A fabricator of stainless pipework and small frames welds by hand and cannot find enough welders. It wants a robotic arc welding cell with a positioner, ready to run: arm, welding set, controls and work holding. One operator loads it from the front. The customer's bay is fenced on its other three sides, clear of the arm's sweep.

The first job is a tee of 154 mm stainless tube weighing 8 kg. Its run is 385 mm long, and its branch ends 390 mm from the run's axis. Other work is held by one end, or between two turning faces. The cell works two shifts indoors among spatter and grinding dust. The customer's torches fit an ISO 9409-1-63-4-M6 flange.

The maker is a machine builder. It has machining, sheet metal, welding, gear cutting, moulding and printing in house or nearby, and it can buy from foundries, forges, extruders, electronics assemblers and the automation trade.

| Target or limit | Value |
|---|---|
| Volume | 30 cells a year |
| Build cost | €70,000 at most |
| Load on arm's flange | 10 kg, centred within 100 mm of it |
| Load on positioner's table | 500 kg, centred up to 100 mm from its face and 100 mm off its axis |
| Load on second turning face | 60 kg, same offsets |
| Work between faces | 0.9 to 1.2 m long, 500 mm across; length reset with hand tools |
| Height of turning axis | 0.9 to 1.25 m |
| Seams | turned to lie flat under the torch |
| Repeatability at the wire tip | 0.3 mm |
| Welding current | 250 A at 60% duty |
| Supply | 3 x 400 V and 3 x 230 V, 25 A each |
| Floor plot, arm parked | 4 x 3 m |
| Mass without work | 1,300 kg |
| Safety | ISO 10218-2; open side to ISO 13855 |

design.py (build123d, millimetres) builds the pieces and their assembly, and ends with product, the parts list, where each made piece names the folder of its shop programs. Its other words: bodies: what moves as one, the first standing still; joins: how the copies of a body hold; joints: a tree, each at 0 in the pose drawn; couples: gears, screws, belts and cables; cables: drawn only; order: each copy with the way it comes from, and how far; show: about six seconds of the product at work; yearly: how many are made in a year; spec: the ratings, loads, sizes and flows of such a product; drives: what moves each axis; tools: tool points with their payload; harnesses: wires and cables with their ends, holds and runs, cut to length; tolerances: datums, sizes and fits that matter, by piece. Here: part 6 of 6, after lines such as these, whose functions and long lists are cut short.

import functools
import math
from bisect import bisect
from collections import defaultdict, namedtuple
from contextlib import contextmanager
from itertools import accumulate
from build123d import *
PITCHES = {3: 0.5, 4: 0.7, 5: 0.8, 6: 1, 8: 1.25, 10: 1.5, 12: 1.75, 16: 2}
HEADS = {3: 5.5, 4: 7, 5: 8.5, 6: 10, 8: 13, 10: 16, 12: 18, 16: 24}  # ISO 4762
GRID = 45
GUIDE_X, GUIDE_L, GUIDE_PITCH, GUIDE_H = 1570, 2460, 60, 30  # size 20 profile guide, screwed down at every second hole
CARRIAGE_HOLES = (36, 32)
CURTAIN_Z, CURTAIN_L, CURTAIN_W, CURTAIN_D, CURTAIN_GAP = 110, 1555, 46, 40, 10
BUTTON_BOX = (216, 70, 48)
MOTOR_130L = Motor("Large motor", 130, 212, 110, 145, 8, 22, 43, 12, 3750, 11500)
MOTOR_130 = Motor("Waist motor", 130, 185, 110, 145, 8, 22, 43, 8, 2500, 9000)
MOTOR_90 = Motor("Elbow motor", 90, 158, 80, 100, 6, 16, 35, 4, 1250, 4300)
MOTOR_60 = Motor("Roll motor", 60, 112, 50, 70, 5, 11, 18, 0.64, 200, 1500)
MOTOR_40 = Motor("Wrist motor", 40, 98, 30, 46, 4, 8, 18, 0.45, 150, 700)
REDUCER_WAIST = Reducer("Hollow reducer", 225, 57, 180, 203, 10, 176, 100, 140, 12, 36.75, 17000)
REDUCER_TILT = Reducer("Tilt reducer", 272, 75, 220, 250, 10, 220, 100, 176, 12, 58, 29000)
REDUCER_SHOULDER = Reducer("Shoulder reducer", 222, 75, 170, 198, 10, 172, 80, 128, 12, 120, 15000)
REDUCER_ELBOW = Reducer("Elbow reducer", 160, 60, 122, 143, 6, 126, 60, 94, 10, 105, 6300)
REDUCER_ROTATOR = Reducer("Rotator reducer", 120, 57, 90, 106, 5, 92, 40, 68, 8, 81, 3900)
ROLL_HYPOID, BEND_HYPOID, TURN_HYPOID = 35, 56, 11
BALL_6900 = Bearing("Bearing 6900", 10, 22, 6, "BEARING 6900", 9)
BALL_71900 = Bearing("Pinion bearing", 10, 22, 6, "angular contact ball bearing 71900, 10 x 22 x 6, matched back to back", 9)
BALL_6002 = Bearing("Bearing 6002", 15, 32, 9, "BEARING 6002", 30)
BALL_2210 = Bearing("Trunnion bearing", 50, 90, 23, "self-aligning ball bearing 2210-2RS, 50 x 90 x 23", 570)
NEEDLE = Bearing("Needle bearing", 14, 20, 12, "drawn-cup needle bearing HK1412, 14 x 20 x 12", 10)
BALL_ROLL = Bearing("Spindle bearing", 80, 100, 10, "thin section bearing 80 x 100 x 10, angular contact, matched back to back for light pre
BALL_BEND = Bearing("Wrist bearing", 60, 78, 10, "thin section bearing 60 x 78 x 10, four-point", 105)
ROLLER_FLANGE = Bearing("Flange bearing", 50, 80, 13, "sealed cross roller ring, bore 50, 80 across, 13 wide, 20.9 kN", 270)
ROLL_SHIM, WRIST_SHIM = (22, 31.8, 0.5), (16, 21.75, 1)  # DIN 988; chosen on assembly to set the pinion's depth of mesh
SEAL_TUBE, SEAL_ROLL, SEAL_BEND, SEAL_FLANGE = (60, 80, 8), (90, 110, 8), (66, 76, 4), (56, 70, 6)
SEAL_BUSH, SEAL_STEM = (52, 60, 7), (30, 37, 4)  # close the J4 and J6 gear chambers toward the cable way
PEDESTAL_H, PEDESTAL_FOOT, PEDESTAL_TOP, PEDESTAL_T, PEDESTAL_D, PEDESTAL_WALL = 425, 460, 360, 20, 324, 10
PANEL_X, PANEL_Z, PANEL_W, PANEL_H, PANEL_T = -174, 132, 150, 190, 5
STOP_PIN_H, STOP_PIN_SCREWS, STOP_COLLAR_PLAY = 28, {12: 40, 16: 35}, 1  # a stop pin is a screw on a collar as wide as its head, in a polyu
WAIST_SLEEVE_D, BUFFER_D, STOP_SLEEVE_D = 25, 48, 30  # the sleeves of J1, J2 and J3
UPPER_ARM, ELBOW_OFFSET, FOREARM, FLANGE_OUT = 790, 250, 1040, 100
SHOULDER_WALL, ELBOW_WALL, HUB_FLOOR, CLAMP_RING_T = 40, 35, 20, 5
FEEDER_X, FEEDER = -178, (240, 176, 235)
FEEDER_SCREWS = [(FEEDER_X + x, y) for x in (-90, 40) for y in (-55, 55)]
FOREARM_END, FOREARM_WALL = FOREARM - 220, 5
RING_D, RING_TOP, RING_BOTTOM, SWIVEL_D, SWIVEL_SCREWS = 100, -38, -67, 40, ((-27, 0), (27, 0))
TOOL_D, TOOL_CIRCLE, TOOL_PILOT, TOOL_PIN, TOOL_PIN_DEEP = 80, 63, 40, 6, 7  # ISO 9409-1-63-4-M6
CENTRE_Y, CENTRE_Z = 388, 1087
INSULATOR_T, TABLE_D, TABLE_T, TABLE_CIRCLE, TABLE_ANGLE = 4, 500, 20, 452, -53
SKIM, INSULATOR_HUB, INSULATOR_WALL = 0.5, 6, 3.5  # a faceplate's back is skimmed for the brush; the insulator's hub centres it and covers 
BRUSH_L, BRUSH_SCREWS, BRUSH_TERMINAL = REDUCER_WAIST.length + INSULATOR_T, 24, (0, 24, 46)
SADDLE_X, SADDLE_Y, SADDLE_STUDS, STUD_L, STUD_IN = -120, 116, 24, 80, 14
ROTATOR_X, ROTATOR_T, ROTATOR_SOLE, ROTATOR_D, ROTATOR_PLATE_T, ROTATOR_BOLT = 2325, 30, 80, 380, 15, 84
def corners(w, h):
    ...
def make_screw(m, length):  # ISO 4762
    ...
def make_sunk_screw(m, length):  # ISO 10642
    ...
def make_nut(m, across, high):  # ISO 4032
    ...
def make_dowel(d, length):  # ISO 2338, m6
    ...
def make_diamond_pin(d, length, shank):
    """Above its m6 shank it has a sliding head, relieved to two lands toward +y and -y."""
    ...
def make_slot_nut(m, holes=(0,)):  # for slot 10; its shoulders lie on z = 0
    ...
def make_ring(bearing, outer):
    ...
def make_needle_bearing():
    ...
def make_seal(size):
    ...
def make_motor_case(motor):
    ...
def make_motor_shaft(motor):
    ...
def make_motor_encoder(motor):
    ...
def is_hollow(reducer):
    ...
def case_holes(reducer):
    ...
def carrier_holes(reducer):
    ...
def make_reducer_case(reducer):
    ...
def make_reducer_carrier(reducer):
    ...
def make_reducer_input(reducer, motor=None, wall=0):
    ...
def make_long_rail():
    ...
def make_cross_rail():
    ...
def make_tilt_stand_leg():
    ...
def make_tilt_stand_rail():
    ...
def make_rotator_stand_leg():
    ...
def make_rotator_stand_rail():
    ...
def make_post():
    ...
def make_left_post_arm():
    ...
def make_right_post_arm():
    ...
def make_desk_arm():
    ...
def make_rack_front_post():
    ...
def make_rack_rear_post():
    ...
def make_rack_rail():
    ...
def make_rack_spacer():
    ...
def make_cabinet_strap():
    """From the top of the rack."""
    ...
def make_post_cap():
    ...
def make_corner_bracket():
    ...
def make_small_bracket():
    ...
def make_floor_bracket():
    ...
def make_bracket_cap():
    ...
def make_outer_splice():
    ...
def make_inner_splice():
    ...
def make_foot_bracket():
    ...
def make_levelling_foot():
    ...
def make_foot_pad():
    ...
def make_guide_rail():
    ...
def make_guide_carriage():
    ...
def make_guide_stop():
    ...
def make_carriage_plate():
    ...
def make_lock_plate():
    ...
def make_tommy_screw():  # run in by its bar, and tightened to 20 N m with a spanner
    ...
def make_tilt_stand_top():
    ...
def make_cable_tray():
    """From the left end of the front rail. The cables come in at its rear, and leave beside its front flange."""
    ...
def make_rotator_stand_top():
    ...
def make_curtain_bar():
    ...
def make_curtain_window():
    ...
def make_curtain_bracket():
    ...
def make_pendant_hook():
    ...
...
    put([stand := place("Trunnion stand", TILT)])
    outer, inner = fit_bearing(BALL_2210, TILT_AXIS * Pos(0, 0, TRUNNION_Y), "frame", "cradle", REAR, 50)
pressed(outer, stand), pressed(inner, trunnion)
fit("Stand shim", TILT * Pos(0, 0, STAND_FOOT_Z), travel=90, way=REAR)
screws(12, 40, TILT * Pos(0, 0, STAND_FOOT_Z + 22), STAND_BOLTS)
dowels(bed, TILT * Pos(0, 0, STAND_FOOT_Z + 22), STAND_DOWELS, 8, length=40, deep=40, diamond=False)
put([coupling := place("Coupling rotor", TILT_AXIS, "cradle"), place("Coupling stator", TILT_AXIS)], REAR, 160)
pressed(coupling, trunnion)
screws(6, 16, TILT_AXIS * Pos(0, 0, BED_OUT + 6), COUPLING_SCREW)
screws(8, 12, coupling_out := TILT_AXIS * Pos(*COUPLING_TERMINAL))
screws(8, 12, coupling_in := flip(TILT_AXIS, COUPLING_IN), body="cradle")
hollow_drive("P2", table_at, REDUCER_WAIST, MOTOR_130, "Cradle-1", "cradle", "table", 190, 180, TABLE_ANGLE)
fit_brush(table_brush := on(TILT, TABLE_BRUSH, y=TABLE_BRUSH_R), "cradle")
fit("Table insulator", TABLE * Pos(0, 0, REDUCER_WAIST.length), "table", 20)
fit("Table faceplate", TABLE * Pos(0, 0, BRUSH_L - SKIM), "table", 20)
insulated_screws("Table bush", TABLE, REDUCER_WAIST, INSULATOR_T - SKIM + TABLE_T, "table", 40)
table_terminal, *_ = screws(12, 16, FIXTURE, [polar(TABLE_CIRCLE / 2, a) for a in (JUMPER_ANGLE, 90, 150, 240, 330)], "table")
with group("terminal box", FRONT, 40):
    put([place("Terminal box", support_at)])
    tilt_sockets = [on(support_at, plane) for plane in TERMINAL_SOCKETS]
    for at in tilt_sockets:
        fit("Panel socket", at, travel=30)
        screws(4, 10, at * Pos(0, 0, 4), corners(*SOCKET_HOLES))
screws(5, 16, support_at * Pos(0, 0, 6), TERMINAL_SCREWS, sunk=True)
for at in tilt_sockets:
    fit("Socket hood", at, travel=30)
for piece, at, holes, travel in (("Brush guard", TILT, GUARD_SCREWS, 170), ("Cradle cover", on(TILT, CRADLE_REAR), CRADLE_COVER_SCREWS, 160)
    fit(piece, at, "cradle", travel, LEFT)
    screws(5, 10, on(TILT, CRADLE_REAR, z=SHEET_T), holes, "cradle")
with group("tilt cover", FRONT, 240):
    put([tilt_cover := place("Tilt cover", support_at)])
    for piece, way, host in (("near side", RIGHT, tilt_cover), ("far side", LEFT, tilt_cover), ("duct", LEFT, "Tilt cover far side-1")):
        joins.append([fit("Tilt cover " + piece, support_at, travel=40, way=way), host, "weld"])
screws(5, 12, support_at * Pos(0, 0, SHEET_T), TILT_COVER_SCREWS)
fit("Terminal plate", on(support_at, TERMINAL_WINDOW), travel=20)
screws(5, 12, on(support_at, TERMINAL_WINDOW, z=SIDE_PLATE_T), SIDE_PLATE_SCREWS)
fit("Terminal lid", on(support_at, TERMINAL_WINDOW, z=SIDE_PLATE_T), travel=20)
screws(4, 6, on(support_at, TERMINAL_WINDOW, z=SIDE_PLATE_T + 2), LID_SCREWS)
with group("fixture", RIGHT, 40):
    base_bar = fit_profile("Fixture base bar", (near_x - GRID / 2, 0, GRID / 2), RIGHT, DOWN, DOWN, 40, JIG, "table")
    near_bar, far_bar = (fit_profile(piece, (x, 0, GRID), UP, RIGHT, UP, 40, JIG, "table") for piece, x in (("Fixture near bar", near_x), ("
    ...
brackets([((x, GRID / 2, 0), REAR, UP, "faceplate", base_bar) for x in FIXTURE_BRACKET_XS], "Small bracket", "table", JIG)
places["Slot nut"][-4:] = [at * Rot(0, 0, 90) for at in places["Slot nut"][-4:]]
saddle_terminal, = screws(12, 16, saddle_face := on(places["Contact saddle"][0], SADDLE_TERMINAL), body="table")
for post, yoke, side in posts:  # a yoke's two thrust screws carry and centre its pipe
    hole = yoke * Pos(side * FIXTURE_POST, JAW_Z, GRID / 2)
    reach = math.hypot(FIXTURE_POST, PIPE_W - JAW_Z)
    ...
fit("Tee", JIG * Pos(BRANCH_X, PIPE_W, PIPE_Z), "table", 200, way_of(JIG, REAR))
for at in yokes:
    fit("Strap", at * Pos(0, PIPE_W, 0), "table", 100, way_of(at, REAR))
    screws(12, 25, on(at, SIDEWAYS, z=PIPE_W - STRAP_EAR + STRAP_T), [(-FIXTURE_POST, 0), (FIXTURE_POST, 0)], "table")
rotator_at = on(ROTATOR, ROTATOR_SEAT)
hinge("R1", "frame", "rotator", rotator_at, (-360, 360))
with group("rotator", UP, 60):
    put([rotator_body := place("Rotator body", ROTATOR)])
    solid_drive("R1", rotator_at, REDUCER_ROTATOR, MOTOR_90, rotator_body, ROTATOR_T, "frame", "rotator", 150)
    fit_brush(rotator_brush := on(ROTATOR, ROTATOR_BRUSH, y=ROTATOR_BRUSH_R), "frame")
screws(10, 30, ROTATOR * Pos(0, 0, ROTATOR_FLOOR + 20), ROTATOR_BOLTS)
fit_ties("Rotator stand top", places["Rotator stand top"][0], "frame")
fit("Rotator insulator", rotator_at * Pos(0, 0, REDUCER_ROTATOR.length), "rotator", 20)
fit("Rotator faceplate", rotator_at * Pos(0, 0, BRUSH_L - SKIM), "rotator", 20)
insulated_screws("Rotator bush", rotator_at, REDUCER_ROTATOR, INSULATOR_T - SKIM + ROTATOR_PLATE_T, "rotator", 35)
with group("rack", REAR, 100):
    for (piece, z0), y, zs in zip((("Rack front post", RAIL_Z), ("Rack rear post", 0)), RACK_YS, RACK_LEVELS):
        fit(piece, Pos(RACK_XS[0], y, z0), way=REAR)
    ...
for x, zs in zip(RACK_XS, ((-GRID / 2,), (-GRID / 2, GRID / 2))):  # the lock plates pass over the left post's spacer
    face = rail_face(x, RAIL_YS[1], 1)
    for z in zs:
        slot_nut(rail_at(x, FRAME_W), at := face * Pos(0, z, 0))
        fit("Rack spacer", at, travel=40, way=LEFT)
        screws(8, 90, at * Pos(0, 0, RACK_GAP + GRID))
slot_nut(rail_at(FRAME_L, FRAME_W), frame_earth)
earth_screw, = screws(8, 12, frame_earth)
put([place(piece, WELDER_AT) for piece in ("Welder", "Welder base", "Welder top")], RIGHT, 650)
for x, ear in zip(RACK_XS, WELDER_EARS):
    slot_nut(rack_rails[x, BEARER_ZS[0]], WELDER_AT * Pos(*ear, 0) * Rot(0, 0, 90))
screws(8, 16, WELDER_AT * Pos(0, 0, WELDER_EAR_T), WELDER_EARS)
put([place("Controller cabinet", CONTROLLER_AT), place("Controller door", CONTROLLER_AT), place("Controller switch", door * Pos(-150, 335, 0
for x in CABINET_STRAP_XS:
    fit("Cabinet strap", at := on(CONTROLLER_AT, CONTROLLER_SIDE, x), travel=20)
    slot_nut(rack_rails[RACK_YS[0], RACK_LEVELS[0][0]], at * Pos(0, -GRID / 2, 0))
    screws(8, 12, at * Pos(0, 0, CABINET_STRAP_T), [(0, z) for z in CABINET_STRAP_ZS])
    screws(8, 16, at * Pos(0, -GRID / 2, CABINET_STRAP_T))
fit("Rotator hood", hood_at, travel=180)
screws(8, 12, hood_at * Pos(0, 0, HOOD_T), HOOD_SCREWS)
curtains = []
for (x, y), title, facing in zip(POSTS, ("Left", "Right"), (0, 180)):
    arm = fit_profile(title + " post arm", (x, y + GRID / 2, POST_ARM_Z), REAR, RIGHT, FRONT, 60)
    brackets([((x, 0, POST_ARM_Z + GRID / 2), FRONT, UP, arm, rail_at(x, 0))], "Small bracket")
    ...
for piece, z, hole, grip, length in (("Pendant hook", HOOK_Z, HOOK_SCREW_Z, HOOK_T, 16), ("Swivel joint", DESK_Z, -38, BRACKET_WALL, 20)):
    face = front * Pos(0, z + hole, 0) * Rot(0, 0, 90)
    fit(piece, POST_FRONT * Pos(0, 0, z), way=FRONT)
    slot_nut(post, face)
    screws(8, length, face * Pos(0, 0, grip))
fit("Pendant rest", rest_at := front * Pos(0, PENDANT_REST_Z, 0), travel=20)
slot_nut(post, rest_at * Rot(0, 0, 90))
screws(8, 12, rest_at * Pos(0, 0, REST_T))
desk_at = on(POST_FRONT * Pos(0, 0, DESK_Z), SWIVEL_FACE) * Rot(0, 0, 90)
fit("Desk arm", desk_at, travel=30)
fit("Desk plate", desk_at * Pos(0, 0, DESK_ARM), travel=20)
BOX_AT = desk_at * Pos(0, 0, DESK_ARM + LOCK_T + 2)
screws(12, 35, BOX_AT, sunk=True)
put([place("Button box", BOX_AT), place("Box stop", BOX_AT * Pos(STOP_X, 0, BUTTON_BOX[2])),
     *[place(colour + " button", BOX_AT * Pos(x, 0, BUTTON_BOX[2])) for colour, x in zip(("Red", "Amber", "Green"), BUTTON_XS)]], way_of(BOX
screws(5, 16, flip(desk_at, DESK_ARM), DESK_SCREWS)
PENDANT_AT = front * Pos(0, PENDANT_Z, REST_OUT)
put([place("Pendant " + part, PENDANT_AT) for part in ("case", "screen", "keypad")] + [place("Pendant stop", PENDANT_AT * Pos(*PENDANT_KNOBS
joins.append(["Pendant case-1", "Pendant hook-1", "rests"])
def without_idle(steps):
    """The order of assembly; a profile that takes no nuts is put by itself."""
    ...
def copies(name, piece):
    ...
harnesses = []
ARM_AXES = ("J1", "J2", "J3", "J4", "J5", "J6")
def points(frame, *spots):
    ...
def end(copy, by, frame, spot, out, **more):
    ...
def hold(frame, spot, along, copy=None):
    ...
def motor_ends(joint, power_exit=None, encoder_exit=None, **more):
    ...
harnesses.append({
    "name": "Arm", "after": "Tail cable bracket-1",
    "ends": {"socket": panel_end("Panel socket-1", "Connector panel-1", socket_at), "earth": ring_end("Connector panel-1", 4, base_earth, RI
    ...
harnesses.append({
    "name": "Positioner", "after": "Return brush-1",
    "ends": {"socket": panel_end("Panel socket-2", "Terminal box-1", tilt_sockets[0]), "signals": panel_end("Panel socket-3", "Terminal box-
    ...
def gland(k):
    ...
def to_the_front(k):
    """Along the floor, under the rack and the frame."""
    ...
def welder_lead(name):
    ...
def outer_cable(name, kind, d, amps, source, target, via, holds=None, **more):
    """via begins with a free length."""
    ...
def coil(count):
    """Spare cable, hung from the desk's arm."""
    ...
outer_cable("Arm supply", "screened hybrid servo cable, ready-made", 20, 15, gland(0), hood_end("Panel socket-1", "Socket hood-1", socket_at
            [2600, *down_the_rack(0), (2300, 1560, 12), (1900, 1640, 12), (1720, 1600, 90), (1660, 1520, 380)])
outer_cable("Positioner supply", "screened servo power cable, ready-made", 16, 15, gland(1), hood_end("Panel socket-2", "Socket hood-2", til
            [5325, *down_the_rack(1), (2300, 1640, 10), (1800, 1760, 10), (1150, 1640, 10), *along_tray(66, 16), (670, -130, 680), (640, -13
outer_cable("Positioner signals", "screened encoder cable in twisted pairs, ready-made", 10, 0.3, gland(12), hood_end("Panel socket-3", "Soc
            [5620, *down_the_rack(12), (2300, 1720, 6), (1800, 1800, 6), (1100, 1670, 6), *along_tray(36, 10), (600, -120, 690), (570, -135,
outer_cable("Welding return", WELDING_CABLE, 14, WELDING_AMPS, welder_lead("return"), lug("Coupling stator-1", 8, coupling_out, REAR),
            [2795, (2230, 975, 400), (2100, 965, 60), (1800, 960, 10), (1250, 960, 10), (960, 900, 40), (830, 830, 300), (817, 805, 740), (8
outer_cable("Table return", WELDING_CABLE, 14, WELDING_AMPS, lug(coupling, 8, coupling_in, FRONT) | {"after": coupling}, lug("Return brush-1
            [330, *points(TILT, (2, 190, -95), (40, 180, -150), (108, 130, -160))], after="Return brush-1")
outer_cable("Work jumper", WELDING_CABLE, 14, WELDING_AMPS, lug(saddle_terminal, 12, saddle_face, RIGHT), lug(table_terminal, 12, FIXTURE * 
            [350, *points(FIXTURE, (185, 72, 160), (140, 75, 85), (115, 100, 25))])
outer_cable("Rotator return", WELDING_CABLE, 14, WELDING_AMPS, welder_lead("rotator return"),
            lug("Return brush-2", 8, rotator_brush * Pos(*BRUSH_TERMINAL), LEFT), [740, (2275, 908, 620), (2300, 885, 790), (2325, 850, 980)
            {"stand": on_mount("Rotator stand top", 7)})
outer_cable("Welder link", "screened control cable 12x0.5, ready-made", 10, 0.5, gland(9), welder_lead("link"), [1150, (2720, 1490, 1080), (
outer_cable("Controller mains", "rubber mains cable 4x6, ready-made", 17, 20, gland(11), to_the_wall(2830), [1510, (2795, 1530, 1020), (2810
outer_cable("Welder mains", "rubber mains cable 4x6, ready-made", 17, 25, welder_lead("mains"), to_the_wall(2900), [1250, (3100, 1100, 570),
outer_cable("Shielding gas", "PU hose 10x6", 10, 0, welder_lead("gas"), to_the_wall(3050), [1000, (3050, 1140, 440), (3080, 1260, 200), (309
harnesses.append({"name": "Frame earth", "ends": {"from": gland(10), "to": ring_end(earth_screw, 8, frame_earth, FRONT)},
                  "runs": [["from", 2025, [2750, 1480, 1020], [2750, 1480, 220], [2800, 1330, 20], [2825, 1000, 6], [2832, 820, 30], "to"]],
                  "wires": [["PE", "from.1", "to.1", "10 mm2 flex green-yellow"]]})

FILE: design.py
for k, (part, d, amps, length) in enumerate((("power", 9, 5, 1470), ("encoder", 6, 0.15, 1445))):
    x, y, z = gland(7 + k)["at"]
    outer_cable("Rotator " + part, f"screened servo {part} cable, ready-made", d, amps, gland(7 + k), motor_ends("R1", RIGHT, RIGHT)["R1 " + part],
                [length, (x - 50, y + 70, z), (2490 - 16 * k, y + 10, z - 30), (2490 - 16 * k, 900, 1080), (2560, 680 - 20 * k, 1080), (2700 - 20 * k, 520, 1110), (2660, CENTRE_Y + 25 * k, 1160 - 20 * k)], after="Controller cabinet-1")
curtain_ends = [end(f"Curtain window-{k + 1}", "M12 8", at, (CURTAIN_W / 2, 0, 0), DOWN) for k, at in enumerate(curtains)]
outer_cable("Curtain sender", "sensor cable 5x0.34, ready-made", 5, 0.3, gland(2), curtain_ends[0],
            [5285, *to_the_front(2)[:-1], (2740, 390, 4), (2560, 330, 4), (1500, 330, 4), (500, 300, 4), (330, 100, 4), (300, -150, 4), (200, -235, 8)])
outer_cable("Curtain receiver", "sensor cable 8x0.25, ready-made", 6, 0.5, gland(3), curtain_ends[1], [3105, *to_the_front(3), (2790, -220, 5), (2700, -290, 5), (2680, -390, 8)])
for k, side, title, length, via in ((4, 1, "Stop circuit", 4100, [(2850, -300, 8), (2845, -385, 120), (2842, -400, 600), (2845, -450, 900), (2880, -540, 985), (2960, -570, 1010)]),
                                    (5, -1, "Start buttons", 4235, [(2915, -290, 6), (2935, -420, 8), (2850, -470, 120), (2835, -455, 600), (2800, -490, 800), (2765, -520, 900), (2740, -560, 985), (2650, -570, 1005)])):
    outer_cable(title, "grey control cable 5x0.5, ready-made", 7, 0.2, gland(k), end("Button box-1", "lead", BOX_AT, (side * (BUTTON_BOX[0] / 2 + 22), 0, 24), (side, 0, 0)), [length, *to_the_front(k), *via])
outer_cable("Pendant", "pendant cable, screened, flex, ready-made", 8, 1, gland(6), end("Pendant case-1", "lead", PENDANT_AT, (-86, -22, 21), (-0.555, -0.832, 0)),
            [4010, *to_the_front(6), (2935, -280, 6), (2960, -420, 8), (2900, -470, 120), (2870, -460, 600), (2836, -455, 860), "coil", 2770, (2862, -530, 985), *coil(3)[1:], (2915, -520, 975), (2930, -530, 760), (2899, -530, 616), (2829, -530, 561), (2747, -525, 586), (2712, -520, 700), (2705, -500, 900), (2690, -490, 1080)],
            {"coil": hold(desk_at, (GRID / 2 + 6, 0, GRID), UP, "Desk arm-1")})


def hanging(d, first, last, *via):
    """A liner or hose for filler wire and gas that hangs free between two units, through (body, point) pairs; first and last are its ways at the ends."""
    spots = [Vector(*spot) for _, spot in via]
    ways = [Vector(*first), *(b - a for a, b in zip(spots, spots[2:])), Vector(*last)]
    return {"d": d, "finish": "black rubber", "through": [[body, list(spot), way_of(ORIGIN, way.normalized())] for (body, spot), way in zip(via, ways)]}


def clipped(k):
    """The hose package on its way through a clip."""
    x, _, z = CLIP_AT
    spots = sorted(points(hose_clips[k], (x, -14, z), (x, 14, z)), key=lambda spot: spot[2])
    return [("upper arm" if k else "turret", spot) for spot in spots]


def on_arm(body, *spots):
    return [(body, spot) for spot in points(ARM, *spots)]


WIRE_LINER = hanging(11, way_of(on(spool_at, SPOOL_OUTLET)), way_of(feeder_at, RIGHT), ("turret", spot_of(on(spool_at, SPOOL_OUTLET), (0, 0, 48))), ("turret", (1770, 1110, 1305)), ("turret", (1900, 1360, 1440)), ("upper arm", (2020, 1520, 1595)),
                     ("upper arm", (2080, 1580, 1760)), ("upper arm", (2070, 1540, 1900)), ("elbow", (2010, 1410, 1990)), ("elbow", (1860, 1300, 2010)), ("elbow", spot_of(feeder_at, (-150, 0, FEEDER_WIRE_Z))))
TORCH_LINER = hanging(24, way_of(feeder_at, RIGHT), DOWN, ("elbow", spot_of(feeder_at, (84, 0, FEEDER_WIRE_Z))), ("elbow", spot_of(FORE, (60, 9, 0))),
                      *[("forearm", spot) for spot in points(FORE, (250, 9, 0), (600, 0, 8), (FOREARM_END - 50, -2, 22))], *[("forearm", spot) for spot in points(WRIST, (-211, -2, 35), (-143, 0, 50))],
                      *[("wrist", spot) for spot in points(WRIST, (-84, 0, 46), (-41, 0, 26), (-8, 0, -8), (0, 0, RING_TOP + 2))])
HOSE_PACKAGE = hanging(HOSE_D, LEFT, way_of(feeder_at, REAR), ("frame", welder_lead("hose")["at"]), ("frame", (2200, 1000, 270)), ("frame", (2050, 1110, 70)), ("frame", (1900, 1220, 16)), ("frame", (1770, 1300, 90)), ("frame", (1705, 1305, 350)),
                       *on_arm("frame", (-200, -40, 160)), *on_arm("turret", (-248, -30, 320)), *clipped(0), *on_arm("turret", (-175, -85, 545), (-85, -215, 560), (10, -350, 565)), *on_arm("upper arm", (95, -395, 625), (100, -325, 695), (58, -222, 750)),
                       *clipped(1), *clipped(2), *on_arm("upper arm", (70, -200, 1250), (115, -280, 1320)), *on_arm("elbow", (145, -365, 1395), (110, -405, 1485), (35, -350, 1540), (-18, -235, 1530)), ("elbow", spot_of(feeder_at, (0, -FEEDER[1] / 2, 50))))
FEEDER_LEADS = [hanging(d, DOWN, DOWN, ("elbow", spot_of(feeder_at, (x, -FEEDER[1] / 2, 20))), *[("elbow", spot) for spot in via], *on_arm("upper arm", (45, -185, z)))  # gas hose and control cable, from the hose package
                for d, x, via, z in ((8, -20, ((1475, 1400, 1850), (1460, 1430, 1740)), 1190), (5, 30, ((1440, 1400, 1850), (1470, 1440, 1700)), 1160))]

# ================================================================ pieces

if __name__ == "__main__":
    assembly = Compound(children=[
        *copies("Long rail", make_long_rail()),  # Long rail
        *copies("Outer splice", make_outer_splice()),  # Outer splice
        *copies("Slot nut", make_slot_nut(8)),  # Slot nut
        *copies("Inner splice", make_inner_splice()),  # Inner splice
        *copies("Cross rail", make_cross_rail()),  # Cross rail
        *copies("Corner bracket", make_corner_bracket()),  # Corner bracket
        *copies("Bracket cap", make_bracket_cap()),  # Bracket cap
        *copies("Foot bracket", make_foot_bracket()),  # Foot bracket
        *copies("Double slot nut", make_slot_nut(8, (-GRID / 2, GRID / 2))),  # Double slot nut
        *copies("Levelling foot", make_levelling_foot()),  # Levelling foot
        *copies("Nut M16", make_nut(16, 24, 14.8)),  # Nut M16
        *copies("Foot pad", make_foot_pad()),  # Foot pad
        *copies("Guide rail", make_guide_rail()),  # Guide rail
        *copies("Slot nut M5", make_slot_nut(5)),  # Slot nut M5
        *copies("Guide carriage", make_guide_carriage()),  # Guide carriage
        *copies("Guide stop", make_guide_stop()),  # Guide stop
        *copies("Carriage plate", make_carriage_plate()),  # Carriage plate
        *copies("Tilt stand leg", make_tilt_stand_leg()),  # Tilt stand leg
        *copies("Tilt stand rail", make_tilt_stand_rail()),  # Tilt stand rail
        *copies("Cable tray", make_cable_tray()),  # Cable tray
        *copies("Lock plate", make_lock_plate()),  # Lock plate
        *copies("Tommy screw", make_tommy_screw()),  # Tommy screw
        *copies("Tilt stand top", make_tilt_stand_top()),  # Tilt stand top
        *copies("Rotator stand leg", make_rotator_stand_leg()),  # Rotator stand leg
        *copies("Rotator stand rail", make_rotator_stand_rail()),  # Rotator stand rail
        *copies("Rotator stand top", make_rotator_stand_top()),  # Rotator stand top
        *copies("Pedestal foot", make_pedestal_foot()),  # Pedestal foot
        *copies("Pedestal tube", make_pedestal_tube()),  # Pedestal tube
        *copies("Pedestal gusset", make_pedestal_gusset()),  # Pedestal gusset
        *copies("Pedestal top", make_pedestal_top()),  # Pedestal top
        *copies("Floor anchor", make_floor_anchor(16, PEDESTAL_T + 36)),  # Floor anchor
        *copies("Turret", make_turret()),  # Turret
        *copies("Tie mount", make_tie_mount()),  # Tie mount
        *copies("Stop block", make_stop_block()),  # Stop block
        *copies("Shoulder cable bracket", make_shoulder_cable_bracket()),  # Shoulder cable bracket
        *copies("Tube seal", make_seal(SEAL_TUBE)),  # Tube seal
        *copies("Hollow reducer case", make_reducer_case(REDUCER_WAIST)),  # Hollow reducer case
        *copies("Hollow reducer carrier", make_reducer_carrier(REDUCER_WAIST)),  # Hollow reducer carrier
        *copies("Hollow reducer sleeve", make_reducer_input(REDUCER_WAIST)),  # Hollow reducer sleeve
        *copies("Main wheel", make_main_wheel()),  # Main wheel
        *copies("Waist motor case", make_motor_case(MOTOR_130)),  # Waist motor case
        *copies("Waist motor shaft", make_motor_shaft(MOTOR_130)),  # Waist motor shaft
        *copies("Waist motor encoder", make_motor_encoder(MOTOR_130)),  # Waist motor encoder
        *copies("Main pinion", make_main_pinion()),  # Main pinion
        *copies("Base", make_base()),  # Base
        *copies("Waist collar", make_waist_collar()),  # Waist collar
        *copies("Waist sleeve", make_stop_sleeve(WAIST_SLEEVE_D, 12)),  # Waist sleeve
        *copies("Stop collar", make_stop_collar()),  # Stop collar
        *copies("Stop sleeve", make_stop_sleeve(STOP_SLEEVE_D, 16)),  # Stop sleeve
        *copies("Buffer", make_stop_sleeve(BUFFER_D, 16)),  # Buffer
        *copies("Shoulder reducer case", make_reducer_case(REDUCER_SHOULDER)),  # Shoulder reducer case
        *copies("Shoulder reducer carrier", make_reducer_carrier(REDUCER_SHOULDER)),  # Shoulder reducer carrier
        *copies("Large motor case", make_motor_case(MOTOR_130L)),  # Large motor case
        *copies("Large motor shaft", make_motor_shaft(MOTOR_130L)),  # Large motor shaft
        *copies("Large motor encoder", make_motor_encoder(MOTOR_130L)),  # Large motor encoder
        *copies("Shoulder reducer input gear", make_reducer_input(REDUCER_SHOULDER, MOTOR_130L, SHOULDER_WALL)),  # Shoulder reducer input gear
        *copies("Upper arm", make_upper_arm()),  # Upper arm
        *copies("Shoulder clamp ring", make_shoulder_clamp_ring()),  # Shoulder clamp ring
        *copies("Elbow clamp ring", make_elbow_clamp_ring()),  # Elbow clamp ring
        *copies("Core plug", make_core_plug()),  # Core plug
        *copies("Eye bolt", make_eye_bolt()),  # Eye bolt
        *copies("Elbow", make_elbow()),  # Elbow
        *copies("Elbow reducer case", make_reducer_case(REDUCER_ELBOW)),  # Elbow reducer case
        *copies("Elbow reducer carrier", make_reducer_carrier(REDUCER_ELBOW)),  # Elbow reducer carrier
        *copies("Elbow motor case", make_motor_case(MOTOR_90)),  # Elbow motor case
        *copies("Elbow motor shaft", make_motor_shaft(MOTOR_90)),  # Elbow motor shaft
        *copies("Elbow motor encoder", make_motor_encoder(MOTOR_90)),  # Elbow motor encoder
        *copies("Elbow reducer input gear", make_reducer_input(REDUCER_ELBOW, MOTOR_90, ELBOW_WALL)),  # Elbow reducer input gear
        *copies("Spindle bearing outer", make_ring(BALL_ROLL, outer=True)),  # Spindle bearing outer
        *copies("Spindle bearing inner", make_ring(BALL_ROLL, outer=False)),  # Spindle bearing inner
        *copies("Spindle seal", make_seal(SEAL_ROLL)),  # Spindle seal
        *copies("Roll spindle", make_roll_spindle()),  # Roll spindle
        *copies("Bush seal", make_seal(SEAL_BUSH)),  # Bush seal
        *copies("Inner spindle spacer", make_inner_spindle_spacer()),  # Inner spindle spacer
        *copies("Outer spindle spacer", make_outer_spindle_spacer()),  # Outer spindle spacer
        *copies("Spindle keeper", make_spindle_keeper()),  # Spindle keeper
        *copies("Roll ring shim", make_roll_ring_shim()),  # Roll ring shim
        *copies("Roll ring gear", make_roll_ring_gear()),  # Roll ring gear
        *copies("Roll hypoid pinion", make_roll_hypoid_pinion()),  # Roll hypoid pinion
        *copies("Roll shim", make_shim(ROLL_SHIM)),  # Roll shim
        *copies("Bearing 6002 outer", make_ring(BALL_6002, outer=True)),  # Bearing 6002 outer
        *copies("Bearing 6002 inner", make_ring(BALL_6002, outer=False)),  # Bearing 6002 inner
        *copies("Roll spacer", make_roll_spacer()),  # Roll spacer
        *copies("Roll keeper", make_roll_keeper()),  # Roll keeper
        *copies("Roll collar", make_roll_collar()),  # Roll collar
        *copies("Roll wheel", make_roll_wheel()),  # Roll wheel
        *copies("Roll gear case", make_roll_gear_case()),  # Roll gear case
        *copies("Roll motor case", make_motor_case(MOTOR_60)),  # Roll motor case
        *copies("Roll motor shaft", make_motor_shaft(MOTOR_60)),  # Roll motor shaft
        *copies("Roll motor encoder", make_motor_encoder(MOTOR_60)),  # Roll motor encoder
        *copies("Roll pinion", make_roll_pinion()),  # Roll pinion
        *copies("Tail plate", make_tail_plate()),  # Tail plate
        *copies("Cable bush", make_cable_bush()),  # Cable bush
        *copies("Forearm", make_forearm()),  # Forearm
        *copies("Forearm hatch", make_forearm_hatch()),  # Forearm hatch
        *copies("Wrist housing", make_wrist_housing()),  # Wrist housing
        *copies("Wrist bearing outer", make_ring(BALL_BEND, outer=True)),  # Wrist bearing outer
        *copies("Wrist bearing inner", make_ring(BALL_BEND, outer=False)),  # Wrist bearing inner
        *copies("Seal ring", make_seal_ring()),  # Seal ring
        *copies("Wrist seal", make_seal(SEAL_BEND)),  # Wrist seal
        *copies("Wrist hub", make_wrist_hub()),  # Wrist hub
        *copies("Wrist body", make_wrist_body()),  # Wrist body
        *copies("Upright shaft", make_upright_shaft()),  # Upright shaft
        *copies("Bearing 6900 outer", make_ring(BALL_6900, outer=True)),  # Bearing 6900 outer
        *copies("Bearing 6900 inner", make_ring(BALL_6900, outer=False)),  # Bearing 6900 inner
        *copies("Upright spacer", make_upright_spacer()),  # Upright spacer
        *copies("Cross spacer", make_cross_spacer()),  # Cross spacer
        *copies("Bevel gear", make_bevel_gear()),  # Bevel gear
        *copies("Bore plug", make_bore_plug()),  # Bore plug
        *copies("Tool flange", make_tool_flange()),  # Tool flange
        *copies("Flange retainer", make_flange_retainer()),  # Flange retainer
        *copies("Flange seal", make_seal(SEAL_FLANGE)),  # Flange seal
        *copies("Flange bearing outer", make_ring(ROLLER_FLANGE, outer=True)),  # Flange bearing outer
        *copies("Flange bearing inner", make_ring(ROLLER_FLANGE, outer=False)),  # Flange bearing inner
        *copies("Flange gear", make_flange_gear()),  # Flange gear
        *copies("Stem seal", make_seal(SEAL_STEM)),  # Stem seal
        *copies("Bend ring shim", make_bend_ring_shim()),  # Bend ring shim
        *copies("Bend ring gear", make_bend_ring_gear()),  # Bend ring gear
        *copies("Cross shaft", make_cross_shaft()),  # Cross shaft
        *copies("Cross keeper", make_cross_keeper()),  # Cross keeper
        *copies("Turn ring gear", make_turn_ring_gear()),  # Turn ring gear
        *copies("Wrist cover", make_wrist_cover()),  # Wrist cover
        *copies("Wrist shim", make_shim(WRIST_SHIM)),  # Wrist shim
        *copies("Needle bearing", make_needle_bearing()),  # Needle bearing
        *copies("Bend hypoid pinion", make_hypoid_pinion(-24)),  # Bend hypoid pinion
        *copies("Pinion bearing outer", make_ring(BALL_71900, outer=True)),  # Pinion bearing outer
        *copies("Pinion bearing inner", make_ring(BALL_71900, outer=False)),  # Pinion bearing inner
        *copies("Wrist keeper", make_wrist_keeper()),  # Wrist keeper
        *copies("Wrist collar", make_wrist_collar()),  # Wrist collar
        *copies("Wrist wheel", make_wrist_wheel()),  # Wrist wheel
        *copies("Turn hypoid pinion", make_hypoid_pinion(-10)),  # Turn hypoid pinion
        *copies("Wrist gear case", make_wrist_gear_case()),  # Wrist gear case
        *copies("Wrist cable bracket", make_wrist_cable_bracket()),  # Wrist cable bracket
        *copies("Wrist motor case", make_motor_case(MOTOR_40)),  # Wrist motor case
        *copies("Wrist motor shaft", make_motor_shaft(MOTOR_40)),  # Wrist motor shaft
        *copies("Wrist motor encoder", make_motor_encoder(MOTOR_40)),  # Wrist motor encoder
        *copies("Wrist pinion", make_wrist_pinion()),  # Wrist pinion
        *copies("Torch swivel", make_torch_swivel()),  # Torch swivel
        *copies("Torch mount", make_torch_mount()),  # Torch mount
        *copies("Torch boot", make_torch_boot()),  # Torch boot
        *copies("Torch neck", make_torch_neck()),  # Torch neck
        *copies("Torch nozzle", make_torch_nozzle()),  # Torch nozzle
        *copies("Elbow cable bracket", make_elbow_cable_bracket()),  # Elbow cable bracket
        *copies("Tail cable bracket", make_tail_cable_bracket()),  # Tail cable bracket
        *copies("Connector panel", make_connector_panel()),  # Connector panel
        *copies("Panel socket", make_panel_socket()),  # Panel socket
        *copies("Base cable bracket", make_base_cable_bracket()),  # Base cable bracket
        *copies("Standoff", make_standoff()),  # Standoff
        *copies("Encoder board", make_encoder_board()),  # Encoder board
        *copies("Socket hood", make_socket_hood()),  # Socket hood
        *copies("Shoulder cover", make_shoulder_cover()),  # Shoulder cover
        *copies("Elbow cover", make_elbow_cover()),  # Elbow cover
        *copies("Roll cover", make_roll_cover()),  # Roll cover
        *copies("Feeder case", make_feeder_case()),  # Feeder case
        *copies("Feeder drive", make_feeder_drive()),  # Feeder drive
        *copies("Feeder tray", make_feeder_tray()),  # Feeder tray
        *copies("Spool bracket", make_spool_bracket()),  # Spool bracket
        *copies("Spool enclosure", make_spool_enclosure()),  # Spool enclosure
        *copies("Spool union", make_spool_union()),  # Spool union
        *copies("Wire spool", make_wire_spool()),  # Wire spool
        *copies("Hose bracket", make_hose_bracket()),  # Hose bracket
        *copies("Hose clip", make_hose_clip()),  # Hose clip
        *copies("Bed", make_bed()),  # Bed
        *copies("Tilt reducer case", make_reducer_case(REDUCER_TILT)),  # Tilt reducer case
        *copies("Tilt reducer carrier", make_reducer_carrier(REDUCER_TILT)),  # Tilt reducer carrier
        *copies("Tilt reducer sleeve", make_reducer_input(REDUCER_TILT)),  # Tilt reducer sleeve
        *copies("Cradle", make_cradle()),  # Cradle
        *copies("Trunnion", make_trunnion()),  # Trunnion
        *copies("Trunnion stand", make_trunnion_stand()),  # Trunnion stand
        *copies("Trunnion bearing outer", make_ring(BALL_2210, outer=True)),  # Trunnion bearing outer
        *copies("Trunnion bearing inner", make_ring(BALL_2210, outer=False)),  # Trunnion bearing inner
        *copies("Stand shim", make_stand_shim()),  # Stand shim
        *copies("Coupling rotor", make_coupling_rotor()),  # Coupling rotor
        *copies("Coupling stator", make_coupling_stator()),  # Coupling stator
        *copies("Return brush", make_return_brush()),  # Return brush
        *copies("Table insulator", make_table_insulator()),  # Table insulator
        *copies("Table faceplate", make_table_faceplate()),  # Table faceplate
        *copies("Table bush", make_insulating_bush(12, TABLE_T - SKIM)),  # Table bush
        *copies("Terminal box", make_terminal_box()),  # Terminal box
        *copies("Cradle cover", make_cradle_cover()),  # Cradle cover
        *copies("Tilt cover", make_tilt_cover()),  # Tilt cover
        *copies("Tilt cover near side", make_tilt_cover_near_side()),  # Tilt cover near side
        *copies("Tilt cover far side", make_tilt_cover_far_side()),  # Tilt cover far side
        *copies("Tilt cover duct", make_tilt_cover_duct()),  # Tilt cover duct
        *copies("Brush guard", make_brush_guard()),  # Brush guard
        *copies("Terminal plate", make_terminal_plate()),  # Terminal plate
        *copies("Terminal lid", make_terminal_lid()),  # Terminal lid
        *copies("Fixture base bar", make_fixture_base_bar()),  # Fixture base bar
        *copies("Fixture near bar", make_fixture_near_bar()),  # Fixture near bar
        *copies("Fixture cross bar", make_fixture_cross_bar()),  # Fixture cross bar
        *copies("Fixture far bar", make_fixture_far_bar()),  # Fixture far bar
        *copies("End plate", make_end_plate()),  # End plate
        *copies("Fixture spacer", make_fixture_spacer()),  # Fixture spacer
        *copies("Saddle support", make_saddle_support()),  # Saddle support
        *copies("Stud", make_stud()),  # Stud
        *copies("Saddle", make_saddle()),  # Saddle
        *copies("Contact saddle", make_contact_saddle()),  # Contact saddle
        *copies("Fixture post", make_fixture_post()),  # Fixture post
        *copies("Small bracket", make_small_bracket()),  # Small bracket
        *copies("Jaw block", make_jaw_block()),  # Jaw block
        *copies("Thrust screw", make_thrust_screw()),  # Thrust screw
        *copies("Tee", make_tee()),  # Tee
        *copies("Strap", make_strap()),  # Strap
        *copies("Rotator body", make_rotator_body()),  # Rotator body
        *copies("Rotator reducer case", make_reducer_case(REDUCER_ROTATOR)),  # Rotator reducer case
        *copies("Rotator reducer carrier", make_reducer_carrier(REDUCER_ROTATOR)),  # Rotator reducer carrier
        *copies("Rotator reducer input gear", make_reducer_input(REDUCER_ROTATOR, MOTOR_90, ROTATOR_T)),  # Rotator reducer input gear
        *copies("Rotator insulator", make_rotator_insulator()),  # Rotator insulator
        *copies("Rotator faceplate", make_rotator_faceplate()),  # Rotator faceplate
        *copies("Rotator bush", make_insulating_bush(8, ROTATOR_PLATE_T - SKIM)),  # Rotator bush
        *copies("Rack front post", make_rack_front_post()),  # Rack front post
        *copies("Rack rail", make_rack_rail()),  # Rack rail
        *copies("Rack rear post", make_rack_rear_post()),  # Rack rear post
        *copies("Rack spacer", make_rack_spacer()),  # Rack spacer
        *copies("Welder", make_welder()),  # Welder
        *copies("Welder base", make_welder_base()),  # Welder base
        *copies("Welder top", make_welder_top()),  # Welder top
        *copies("Controller cabinet", make_controller_cabinet()),  # Controller cabinet
        *copies("Controller door", make_controller_door()),  # Controller door
        *copies("Controller switch", make_controller_switch()),  # Controller switch
        *copies("Controller stop", make_stop_button()),  # Controller stop
        *copies("Cabinet strap", make_cabinet_strap()),  # Cabinet strap
        *copies("Rotator hood", make_rotator_hood()),  # Rotator hood
        *copies("Left post arm", make_left_post_arm()),  # Left post arm
        *copies("Post", make_post()),  # Post
        *copies("Post cap", make_post_cap()),  # Post cap
        *copies("Floor bracket", make_floor_bracket()),  # Floor bracket
        *copies("Post anchor", make_floor_anchor(8, 20)),  # Post anchor
        *copies("Nut M8", make_nut(8, 13, 6.8)),  # Nut M8
        *copies("Curtain bar", make_curtain_bar()),  # Curtain bar
        *copies("Curtain window", make_curtain_window()),  # Curtain window
        *copies("Curtain bracket", make_curtain_bracket()),  # Curtain bracket
        *copies("Right post arm", make_right_post_arm()),  # Right post arm
        *copies("Pendant hook", make_pendant_hook()),  # Pendant hook
        *copies("Pendant rest", make_pendant_rest()),  # Pendant rest

        *copies("Swivel joint", make_swivel_joint()),  # Swivel joint
        *copies("Desk arm", make_desk_arm()),  # Desk arm
        *copies("Desk plate", make_desk_plate()),  # Desk plate
        *copies("Button box", make_button_box()),  # Button box
        *copies("Box stop", make_stop_button()),  # Box stop
        *copies("Red button", make_push_button()),  # Red button
        *copies("Amber button", make_push_button()),  # Amber button
        *copies("Green button", make_push_button()),  # Green button
        *copies("Pendant case", make_pendant_case()),  # Pendant case
        *copies("Pendant screen", make_pendant_screen()),  # Pendant screen
        *copies("Pendant keypad", make_pendant_keypad()),  # Pendant keypad
        *copies("Pendant stop", make_stop_button()),  # Pendant stop
        *copies("Oil plug M6", make_screw(6, 6)),  # Oil plug M6
        *copies("Oil plug M8", make_screw(8, 10)),  # Oil plug M8
        *copies("Dowel 5x12", make_dowel(5, 12)),  # Dowel 5x12
        *copies("Dowel 5x20", make_dowel(5, 20)),  # Dowel 5x20
        *copies("Dowel 5x40", make_dowel(5, 40)),  # Dowel 5x40
        *copies("Dowel 8x40", make_dowel(8, 40)),  # Dowel 8x40
        *copies("Diamond pin 5x12", make_diamond_pin(5, 12, 8)),  # Diamond pin 5x12
        *copies("Diamond pin 5x20", make_diamond_pin(5, 20, 10)),  # Diamond pin 5x20
        *copies("Diamond pin 6x12", make_diamond_pin(TOOL_PIN, 12, TOOL_PIN_DEEP)),  # Diamond pin 6x12
        *copies("Diamond pin 8x20", make_diamond_pin(8, 20, 10)),  # Diamond pin 8x20
        *copies("Diamond pin 8x40", make_diamond_pin(8, 40, PEDESTAL_T)),  # Diamond pin 8x40
        *copies("Diamond pin 10x20", make_diamond_pin(10, 20, 10)),  # Diamond pin 10x20
        *copies("Screw M3x6", make_screw(3, 6)),  # Screw M3x6
        *copies("Screw M4x6", make_screw(4, 6)),  # Screw M4x6
        *copies("Screw M4x8", make_screw(4, 8)),  # Screw M4x8
        *copies("Screw M4x10", make_screw(4, 10)),  # Screw M4x10
        *copies("Screw M4x12", make_screw(4, 12)),  # Screw M4x12
        *copies("Screw M4x20", make_screw(4, 20)),  # Screw M4x20
        *copies("Screw M5x10", make_screw(5, 10)),  # Screw M5x10
        *copies("Screw M5x12", make_screw(5, 12)),  # Screw M5x12
        *copies("Screw M5x16", make_screw(5, 16)),  # Screw M5x16
        *copies("Screw M5x20", make_screw(5, 20)),  # Screw M5x20
        *copies("Screw M5x30", make_screw(5, 30)),  # Screw M5x30
        *copies("Screw M5x40", make_screw(5, 40)),  # Screw M5x40
        *copies("Screw M6x10", make_screw(6, 10)),  # Screw M6x10
        *copies("Screw M6x12", make_screw(6, 12)),  # Screw M6x12
        *copies("Screw M6x16", make_screw(6, 16)),  # Screw M6x16
        *copies("Screw M6x20", make_screw(6, 20)),  # Screw M6x20
        *copies("Screw M6x40", make_screw(6, 40)),  # Screw M6x40
        *copies("Screw M8x12", make_screw(8, 12)),  # Screw M8x12
        *copies("Screw M8x16", make_screw(8, 16)),  # Screw M8x16
        *copies("Screw M8x20", make_screw(8, 20)),  # Screw M8x20
        *copies("Screw M8x25", make_screw(8, 25)),  # Screw M8x25
        *copies("Screw M8x30", make_screw(8, 30)),  # Screw M8x30
        *copies("Screw M8x90", make_screw(8, 90)),  # Screw M8x90
        *copies("Screw M10x30", make_screw(10, 30)),  # Screw M10x30
        *copies("Screw M10x35", make_screw(10, 35)),  # Screw M10x35
        *copies("Screw M10x40", make_screw(10, 40)),  # Screw M10x40
        *copies("Screw M10x45", make_screw(10, 45)),  # Screw M10x45
        *copies("Screw M10x70", make_screw(10, 70)),  # Screw M10x70
        *copies("Screw M12x16", make_screw(12, 16)),  # Screw M12x16
        *copies("Screw M12x25", make_screw(12, 25)),  # Screw M12x25
        *copies("Screw M12x35", make_screw(12, 35)),  # Screw M12x35
        *copies("Screw M12x40", make_screw(12, 40)),  # Screw M12x40
        *copies("Screw M12x45", make_screw(12, 45)),  # Screw M12x45
        *copies("Screw M12x55", make_screw(12, 55)),  # Screw M12x55
        *copies("Screw M12x70", make_screw(12, 70)),  # Screw M12x70
        *copies("Screw M12x80", make_screw(12, 80)),  # Screw M12x80
        *copies("Screw M12x90", make_screw(12, 90)),  # Screw M12x90
        *copies("Screw M16x35", make_screw(16, 35)),  # Screw M16x35
        *copies("Screw M16x60", make_screw(16, 60)),  # Screw M16x60
        *copies("Sunk screw M4x10", make_sunk_screw(4, 10)),  # Sunk screw M4x10
        *copies("Sunk screw M4x12", make_sunk_screw(4, 12)),  # Sunk screw M4x12
        *copies("Sunk screw M5x16", make_sunk_screw(5, 16)),  # Sunk screw M5x16
        *copies("Sunk screw M6x25", make_sunk_screw(6, 25)),  # Sunk screw M6x25
        *copies("Sunk screw M8x20", make_sunk_screw(8, 20)),  # Sunk screw M8x20
        *copies("Sunk screw M8x35", make_sunk_screw(8, 35)),  # Sunk screw M8x35
        *copies("Sunk screw M12x35", make_sunk_screw(12, 35)),  # Sunk screw M12x35
        *copies("Sunk screw M12x40", make_sunk_screw(12, 40)),  # Sunk screw M12x40
    ])

YELLOW, BLUE, GREY, BLACK, RED = "#ecc91c paint", "#1d2488 paint", "#4b4e4d paint", "#17181a paint", "#c4202a plastic"
EXTRUSION, CASTING, TURNED, BRASS, LAMINATE = "aluminium 6063-T6", "aluminium A356", "aluminium 6061-T6", "brass C360", "phenolic laminate"
PLATE, STAINLESS, ALLOY, GEAR_STEEL, IRON = "mild steel S235", "stainless steel 304", "alloy steel 42CrMo4", "case-hardening steel 16MnCr5", "cast iron"
pieces = {}


def made(material, finish, *names):
    pieces.update({name: {"folder": name.lower().replace(" ", "_"), "material": material, "finish": finish} for name in names})


def bought(label, material, parts, **more):
    """parts: name -> (finish, grams, threads)."""
    for name, (finish, grams, *threads) in parts.items():
        pieces[name] = {"bought": label, "material": material, "finish": finish, "grams": grams} | ({"threads": sum(threads, [])} if threads else {}) | more


def thread(m, spots, z0, z1, male=False, at=ORIGIN):
    return [{"male": male, "d": m, "pitch": PITCHES[m], "from": spot_of(at, (x, y, z0)), "to": spot_of(at, (x, y, z1))} for x, y in spots]


CENTRE = [(0, 0)]
made(EXTRUSION, "aluminium", "Long rail", "Cross rail", "Tilt stand leg", "Tilt stand rail", "Rotator stand leg", "Rotator stand rail", "Post", "Left post arm", "Right post arm", "Desk arm",
     "Rack front post", "Rack rear post", "Rack rail", "Fixture base bar", "Fixture cross bar", "Fixture near bar", "Fixture far bar", "Fixture post")
made(PLATE, BLUE, "Lock plate", "Tilt stand top", "Rotator stand top", "Desk plate", "Pedestal foot", "Pedestal tube", "Pedestal top", "Pedestal gusset", "Rotator hood",
     "Cable tray", "Saddle support")
made(PLATE, BLACK, "Carriage plate", "Guide stop", "Tail plate", "Feeder tray", "Spool bracket", "Terminal lid", *STRIPS)
made(PLATE, "blackened steel", "Table faceplate", "Rotator faceplate", "Waist collar", "Stop collar", "Saddle", "Fixture spacer")
made(PLATE, "zinc steel", "Outer splice", "Inner splice", "Pendant hook", "Pendant rest", "Cabinet strap", "Rack spacer", "End plate")
made(PLATE, GREY, "Connector panel", "Brush guard")
made(PLATE, YELLOW, "Stop block", "Terminal plate", "Cradle cover", "Tilt cover", "Tilt cover near side", "Tilt cover far side", "Tilt cover duct")
made(PLATE, "#e88a24 paint", "Foot pad")
made(IRON, BLUE, "Foot bracket", "Rotator body")
made(IRON, GREY, "Base")
made(IRON, YELLOW, "Turret", "Bed", "Cradle", "Trunnion stand")
made(CASTING, YELLOW, "Upper arm", "Elbow", "Forearm", "Wrist housing", "Wrist body")  # the foundry solution-treats and ages the links to T6 before they are machined
made(CASTING, YELLOW, "Terminal box", "Shoulder cover", "Elbow cover", "Roll cover")
made(TURNED, BLUE, "Jaw block")
made(TURNED, YELLOW, "Roll gear case", "Wrist gear case", "Wrist cover", "Seal ring", "Forearm hatch")
made(TURNED, BLACK, "Flange retainer")
made(STAINLESS, "stainless steel", "Strap")
made(GEAR_STEEL, "steel", "Main pinion", "Main wheel", "Roll pinion", "Roll wheel", "Wrist pinion", "Wrist wheel", "Flange gear", "Upright shaft")
made(BRASS, "brass", "Contact saddle")
made(ALLOY, "steel", "Cross shaft", "Inner spindle spacer", "Outer spindle spacer")
made(PLATE, "steel", "Roll spacer", "Cross spacer", "Upright spacer", "Roll collar", "Wrist collar", "Roll keeper", "Wrist keeper", "Cross keeper", "Spindle keeper",
     "Roll ring shim", "Bend ring shim", "Stand shim")
made(ALLOY, "blackened steel", "Tool flange", "Trunnion", "Wrist hub", "Cable bush", "Shoulder clamp ring", "Elbow clamp ring")
made(ALLOY, YELLOW, "Roll spindle")
made(LAMINATE, "black plastic", "Table insulator", "Rotator insulator")
made("FR4", "green", "Encoder board")

BLACK_SCREWS = "M4x12 M4x20 M5x12 M5x30 M5x40 M6x10 M6x20 M6x25 M6x40 M8x25 M10x35 M10x40 M10x45 M10x70 M12x25 M12x40 M12x45 M12x80 M16x35".split()  # class 12.9, in arm and positioner
for name in places:
    kind, _, size = name.rpartition(" ")
    if kind in ("Screw", "Sunk screw"):
        pieces[name] = {"bought": ("ISO4762 " if kind == "Screw" else "ISO10642 ") + size, "finish": "blackened steel" if size in BLACK_SCREWS else "zinc steel"}
    elif kind == "Dowel":
        pieces[name] = {"bought": "ISO2338 " + size, "finish": "ground steel"}
    elif kind == "Diamond pin":
        pieces[name] = {"bought": f"diamond locating pin {size}, m6, hardened", "material": "steel", "finish": "ground steel"}
pieces |= {f"Nut M{m}": {"bought": f"ISO4032 M{m}"} for m in (8, 16)}
bought("wedge anchor M8", "steel", {"Post anchor": ("zinc steel", 8, thread(8, CENTRE, 20, 0, True))})
bought("T-slot nut for profile, slot 10, M8", "steel", {"Slot nut": ("zinc steel", 18, thread(8, CENTRE, 1.8, -7.5))})
bought("T-slot nut for profile, slot 10, M5", "steel", {"Slot nut M5": ("zinc steel", 19, thread(5, CENTRE, 1.8, -7.5))})
bought("double T-slot nut for profile, slot 10, 2 x M8 at 45", "steel", {"Double slot nut": ("zinc steel", 55, thread(8, [(-GRID / 2, 0), (GRID / 2, 0)], 1.8, -7.5))})
bought("corner bracket 90 x 90 for slot 10, with cover cap", "aluminium A380", {"Corner bracket": ("aluminium", 360)})
bought("corner bracket 90 x 90 for slot 10, with cover cap", "PP", {"Bracket cap": ("black plastic", 20)})
bought("corner bracket 45 x 45 for slot 10", "aluminium A380", {"Small bracket": ("aluminium", 75)})
bought("corner bracket 45 x 90 for slot 10", "aluminium A380", {"Floor bracket": ("aluminium", 210)})
bought("levelling foot, 60 mm, M16 stud", "steel", {"Levelling foot": ("zinc steel", 440, thread(16, CENTRE, 110, 32, True))})
bought("threaded stud M8x80, DIN 976", "steel", {"Stud": ("zinc steel", 25, thread(8, CENTRE, 0, -STUD_L, True))})
bought("wedge anchor M16", "steel", {"Floor anchor": ("zinc steel", 88, thread(16, CENTRE, PEDESTAL_T + 36, 0, True))})
bought("thrust screw M8x80 with pad, DIN 6332", "steel", {"Thrust screw": ("zinc steel", 38, thread(8, CENTRE, -7, -84, True))})
bought("hexagon-head clamp screw M8x20 with tommy bar", "steel", {"Tommy screw": ("zinc steel", 40, thread(8, CENTRE, 0, -20, True))})
bought("profile rail and carriages, size 20", "bearing steel", {"Guide rail": ("ground steel", 5440), "Guide carriage": ("blackened steel", 300, thread(5, corners(*CARRIAGE_HOLES), GUIDE_H, GUIDE_H - 8))})
bought("lockable swivel joint 45 x 45 for slot 10", "zinc", {"Swivel joint": ("aluminium", 520, thread(12, CENTRE, 0, 20, True, SWIVEL_FACE.location))})
bought("safety light curtain, type 4, 1500 mm, 24 V, with swivel brackets", "aluminium", {"Curtain bar": ("#e8b818 paint", 2300), "Curtain window": ("black plastic", 200), "Curtain bracket": ("zinc steel", 110)})
bought("teach pendant 24 V with enabling switch and emergency stop", "ABS", {"Pendant case": ("#323336 plastic", 850), "Pendant screen": ("#666c74 plastic", 100), "Pendant keypad": ("#b4c8e4 plastic", 40), "Pendant stop": (RED, 30)})
bought("control station 24 V, three buttons and emergency stop, with brass inserts", "ABS", {"Button box": ("#747a7e plastic", 380, thread(5, DESK_SCREWS, 0, 8)), "Box stop": (RED, 50), "Red button": ("#e0506a plastic", 30), "Amber button": ("#c89420 plastic", 30), "Green button": ("#1f5a50 plastic", 30)})
bought("robot controller, nine servo amplifiers, safety-rated space limit, main breaker and fan, 3 x 230 V 8 kVA", "steel", {"Controller cabinet": ("#3a3c3e paint", 41000, thread(8, CONTROLLER_NUTS, 0, -10, at=CONTROLLER_SIDE.location)), "Controller door": ("#d8d6c4 paint", 3500), "Controller switch": ("black plastic", 200), "Controller stop": (RED, 50)})
bought("MIG/MAG welding power source 350 A, with fan and thermal cut-out, 3 x 400 V 17 kVA", "steel", {"Welder": ("#a5141e paint", 41500), "Welder base": (BLACK, 2300), "Welder top": ("#323336 plastic", 1200)})
bought("MIG feeder unit, four rolls, 42 V 100 W, with gas valve", "steel", {"Feeder case": (BLACK, 2900, thread(8, [(x - FEEDER_X, y) for x, y in FEEDER_SCREWS], 0, 11)), "Feeder drive": ("brass", 3300)})
bought("spool enclosure with braked steel hub and a 300 mm spool of 15 kg", "ABS", {"Spool enclosure": ("#1c1d20 plastic", 1900, thread(8, SPOOL_HOLES, 0, 13)), "Spool union": ("brass", 40), "Wire spool": ("copper", 15000)})
bought("robot MIG torch 350 A, 22 degree neck, on a collision mount", "aluminium", {"Torch mount": ("aluminium", 1100), "Torch boot": ("black rubber", 80), "Torch neck": ("black plastic", 550), "Torch nozzle": ("copper", 120)})
bought("insulated rotary union for a MIG torch cable, 350 A", "brass", {"Torch swivel": ("black plastic", 330)})
for name, d, m, grams in (("Waist sleeve", WAIST_SLEEVE_D, 12, 8), ("Stop sleeve", STOP_SLEEVE_D, 16, 9), ("Buffer", BUFFER_D, 16, 46)):
    bought(f"polyurethane bumper sleeve {d} x {STOP_PIN_H} for a pin of {HEADS[m]}, 90 Shore A", "polyurethane rubber", {name: ("black rubber", grams)})
for m, length, grams in ((6, 6, 4), (8, 10, 10)):
    bought(f"sealing screw M{m}x{length} with a captive O-ring", "steel", {f"Oil plug M{m}": ("blackened steel", grams, thread(m, CENTRE, 0, -length, True))})
bought("end cap 45 x 45 for slot 10", "PP", {"Post cap": ("black plastic", 6)})
bought("push-in rubber plug 36", "rubber NBR", {"Core plug": ("black rubber", 4)})
bought("lifting eye M10, DIN 580", "steel", {"Eye bolt": ("zinc steel", 90, thread(10, CENTRE, 0, -17, True))})
bought("rubber-lined P-clip 26 x 20, DIN 3016", "steel", {"Hose clip": ("black rubber", 32)})
bought("cable tie mount for an M5 screw", "PA6", {"Tie mount": ("black plastic", 3)})
bought("heavy-duty plug and socket, size 16 B, with locking lever, earth contact and four modules: 8 x 16 A, 12 x 10 A, 17 x 10 A, 20 x 4 A screened", "aluminium A380", {"Panel socket": ("#6d7276 paint", 220), "Socket hood": ("#6d7276 paint", 260)})
bought("rotary earth coupling 400 A, with insulated stem and torque arm", "brass", {"Coupling rotor": ("brass", 520, thread(8, CENTRE, COUPLING_IN, COUPLING_IN + 14)),
       "Coupling stator": ("brass", 890, thread(8, [COUPLING_TERMINAL[:2]], COUPLING_TERMINAL[2], COUPLING_TERMINAL[2] - 14))})
bought("standoff M3x10, male and female", "brass", {"Standoff": ("brass", 2, thread(3, CENTRE, 0, -PANEL_T, True), thread(3, CENTRE, STANDOFF, STANDOFF - 7))})
bought("sprung welding return brush 400 A in an insulated holder", "brass", {"Return brush": ("brass", 290, thread(8, [BRUSH_TERMINAL[:2]], BRUSH_TERMINAL[2], BRUSH_TERMINAL[2] - 12))})
bought("insulating bush for a countersunk M12 screw", LAMINATE, {"Table bush": ("black plastic", 3)})
bought("insulating bush for a countersunk M8 screw", LAMINATE, {"Rotator bush": ("black plastic", 1.5)})
bought("shim ring 22 x 32 x 0.5, DIN 988", "steel", {"Roll shim": ("steel", 1.6)})
bought("shim ring 16 x 22 x 1, DIN 988", "steel", {"Wrist shim": ("steel", 1.3)})
bought("sealing plug 32", "steel", {"Bore plug": (YELLOW, 14)})
bought(NEEDLE.label, "bearing steel", {NEEDLE.name: ("ground steel", NEEDLE.grams)})
bought("welded tee of 154 mm stainless tube with ferrules", "stainless steel 304", {"Tee": ("stainless steel", 7900)})
for name, size in (("Tube seal", SEAL_TUBE), ("Spindle seal", SEAL_ROLL), ("Wrist seal", SEAL_BEND), ("Flange seal", SEAL_FLANGE), ("Bush seal", SEAL_BUSH), ("Stem seal", SEAL_STEM)):
    bought("rotary shaft seal {} x {} x {}, NBR".format(*size), "rubber NBR", {name: ("black rubber", round(size[1] * size[2] / 22))})
for bearing in (BALL_6900, BALL_71900, BALL_6002, BALL_2210, BALL_ROLL, BALL_BEND, ROLLER_FLANGE):
    bought(bearing.label, "bearing steel", {bearing.name + " outer": ("ground steel", bearing.grams * 0.65), bearing.name + " inner": ("ground steel", bearing.grams * 0.35)})
for motor in (MOTOR_130L, MOTOR_130, MOTOR_90, MOTOR_60, MOTOR_40):
    shaft = round(motor.shaft ** 2 * (motor.reach + 29) * 0.00615)
    bought(f"AC servo motor {motor.frame} mm, 200 V {motor.watts} W, {motor.torque} N m at 3000 rpm, {4500 if motor.frame > 60 else 6000} rpm at most, with key, shaft seal, 24 V brake and absolute encoder", "steel",
           {motor.name + " case": (BLACK, motor.grams * 0.96 - shaft), motor.name + " shaft": ("steel", shaft), motor.name + " encoder": (RED, motor.grams * 0.04)})
for reducer in (REDUCER_WAIST, REDUCER_TILT, REDUCER_SHOULDER, REDUCER_ELBOW, REDUCER_ROTATOR):
    bought(f"{'hollow ' * is_hollow(reducer)}cycloidal reducer {reducer.d} mm, ratio {reducer.ratio}, sealed, with its angular-contact main bearings", "steel",
           {reducer.name + " case": ("blackened steel", reducer.grams * 0.36, *[thread(reducer.screw, case_holes(reducer), 0, 22)] * (reducer is REDUCER_TILT)),
            reducer.name + " carrier": ("blackened steel", reducer.grams * 0.62, *[thread(reducer.out_screw, carrier_holes(reducer), reducer.length, reducer.length - 22)] * (reducer is not REDUCER_TILT)),
            reducer.name + (" sleeve" if is_hollow(reducer) else " input gear"): ("steel", 840 if is_hollow(reducer) else 300 if reducer.d > 200 else 150)})
bought(f"hypoid reducer set, lapped, 140 mm, ratio {ROLL_HYPOID}", GEAR_STEEL, {"Roll ring gear": ("steel", 820), "Roll hypoid pinion": ("steel", 175)})
bought(f"hypoid reducer set, lapped, 80 mm, right hand, ratio {BEND_HYPOID}", GEAR_STEEL, {"Bend ring gear": ("steel", 280), "Bend hypoid pinion": ("steel", 210)})
bought(f"hypoid reducer set, lapped, 46 mm, left hand, ratio {TURN_HYPOID}", GEAR_STEEL, {"Turn ring gear": ("steel", 47), "Turn hypoid pinion": ("steel", 225)})
bought("spiral mitre gearbox set, module 1.5, 30 mm, hardened and lapped, ratio 1", GEAR_STEEL, {"Bevel gear": ("steel", 30)})

# The taught points of one weld: the positioner keeps the tee's seam flat under the torch.
TAUGHT_AXES = (*ARM_AXES, "P1", "P2")

APPROACH, RETREAT = (73.9, -10.6, 0.1, -19, -3.3, -53.7, -33, 4), (52.5, -23, 7.8, 21.5, 4.9, 62.7, -33, -78)
SEAM = [(73.9, -14.3, 11.8, -19.4, -10.8, -56.4, -33, 4), (74.6, -20.4, 18, -16.3, -14.5, -44.9, -24, -10), (74.8, -25.7, 23.7, -12.3, -18.1, -32.5, -16, -21),
        (74.7, -29.7, 29.1, -7.7, -21.5, -19.6, -8, -29), (73.8, -33.3, 34.2, -2.1, -24.4, -5.2, 0, -37), (69, -33.1, 31.2, 5.3, -21, 13.4, -8, -45),
        (63.8, -31.7, 27.8, 12.1, -16.3, 31.6, -16, -53), (58.3, -30.3, 25, 17.6, -10.4, 49, -24, -64), (52.5, -28.6, 22.7, 21.5, -3.6, 66.1, -33, -78)]


def move_to(point, seconds, **more):
    return {"move": dict(zip(TAUGHT_AXES, point)) | more, "seconds": seconds}


SHOW = [move_to(APPROACH, 1, R1=120), move_to(SEAM[0], 0.4), *[move_to(point, 0.3) | {"steady": True} for point in SEAM[1:]], move_to(RETREAT, 0.4),
        move_to([0] * len(ARM_AXES), 0.9, R1=240), {"move": {"P1": -90, "P2": 100, "R1": 360}, "seconds": 1.1}]

product = {
    "name": "Robotic arc welding cell with positioner",
    "yearly": 30,
    "pieces": pieces,
    "bodies": {"frame": bodies["frame"], **bodies},
    "joins": joins,  # the arm's and positioner's screws also take threadlocker, and the gear cases' faces flange sealant
    "joints": joints,
    "couples": couples,
    "drives": drives,
    "tools": [{"on": "Tool flange-1", "at": spot_of(WRIST, (0, 0, -FLANGE_OUT)), "payload_kg": 10},
              {"on": "Table faceplate-1", "at": spot_of(FIXTURE), "payload_kg": 500},
              {"on": "Rotator faceplate-1", "at": spot_of(rotator_at, (0, 0, BRUSH_L - SKIM + ROTATOR_PLATE_T)), "payload_kg": 60}],
    "harnesses": harnesses,
    "cables": [WIRE_LINER, TORCH_LINER, HOSE_PACKAGE, *FEEDER_LEADS],
    "order": without_idle(benches[0]),
    "show": SHOW,
    "tolerances": {"together": [["Bed", "Trunnion stand"]]},
    "spec": {"grams": 1100000},
}
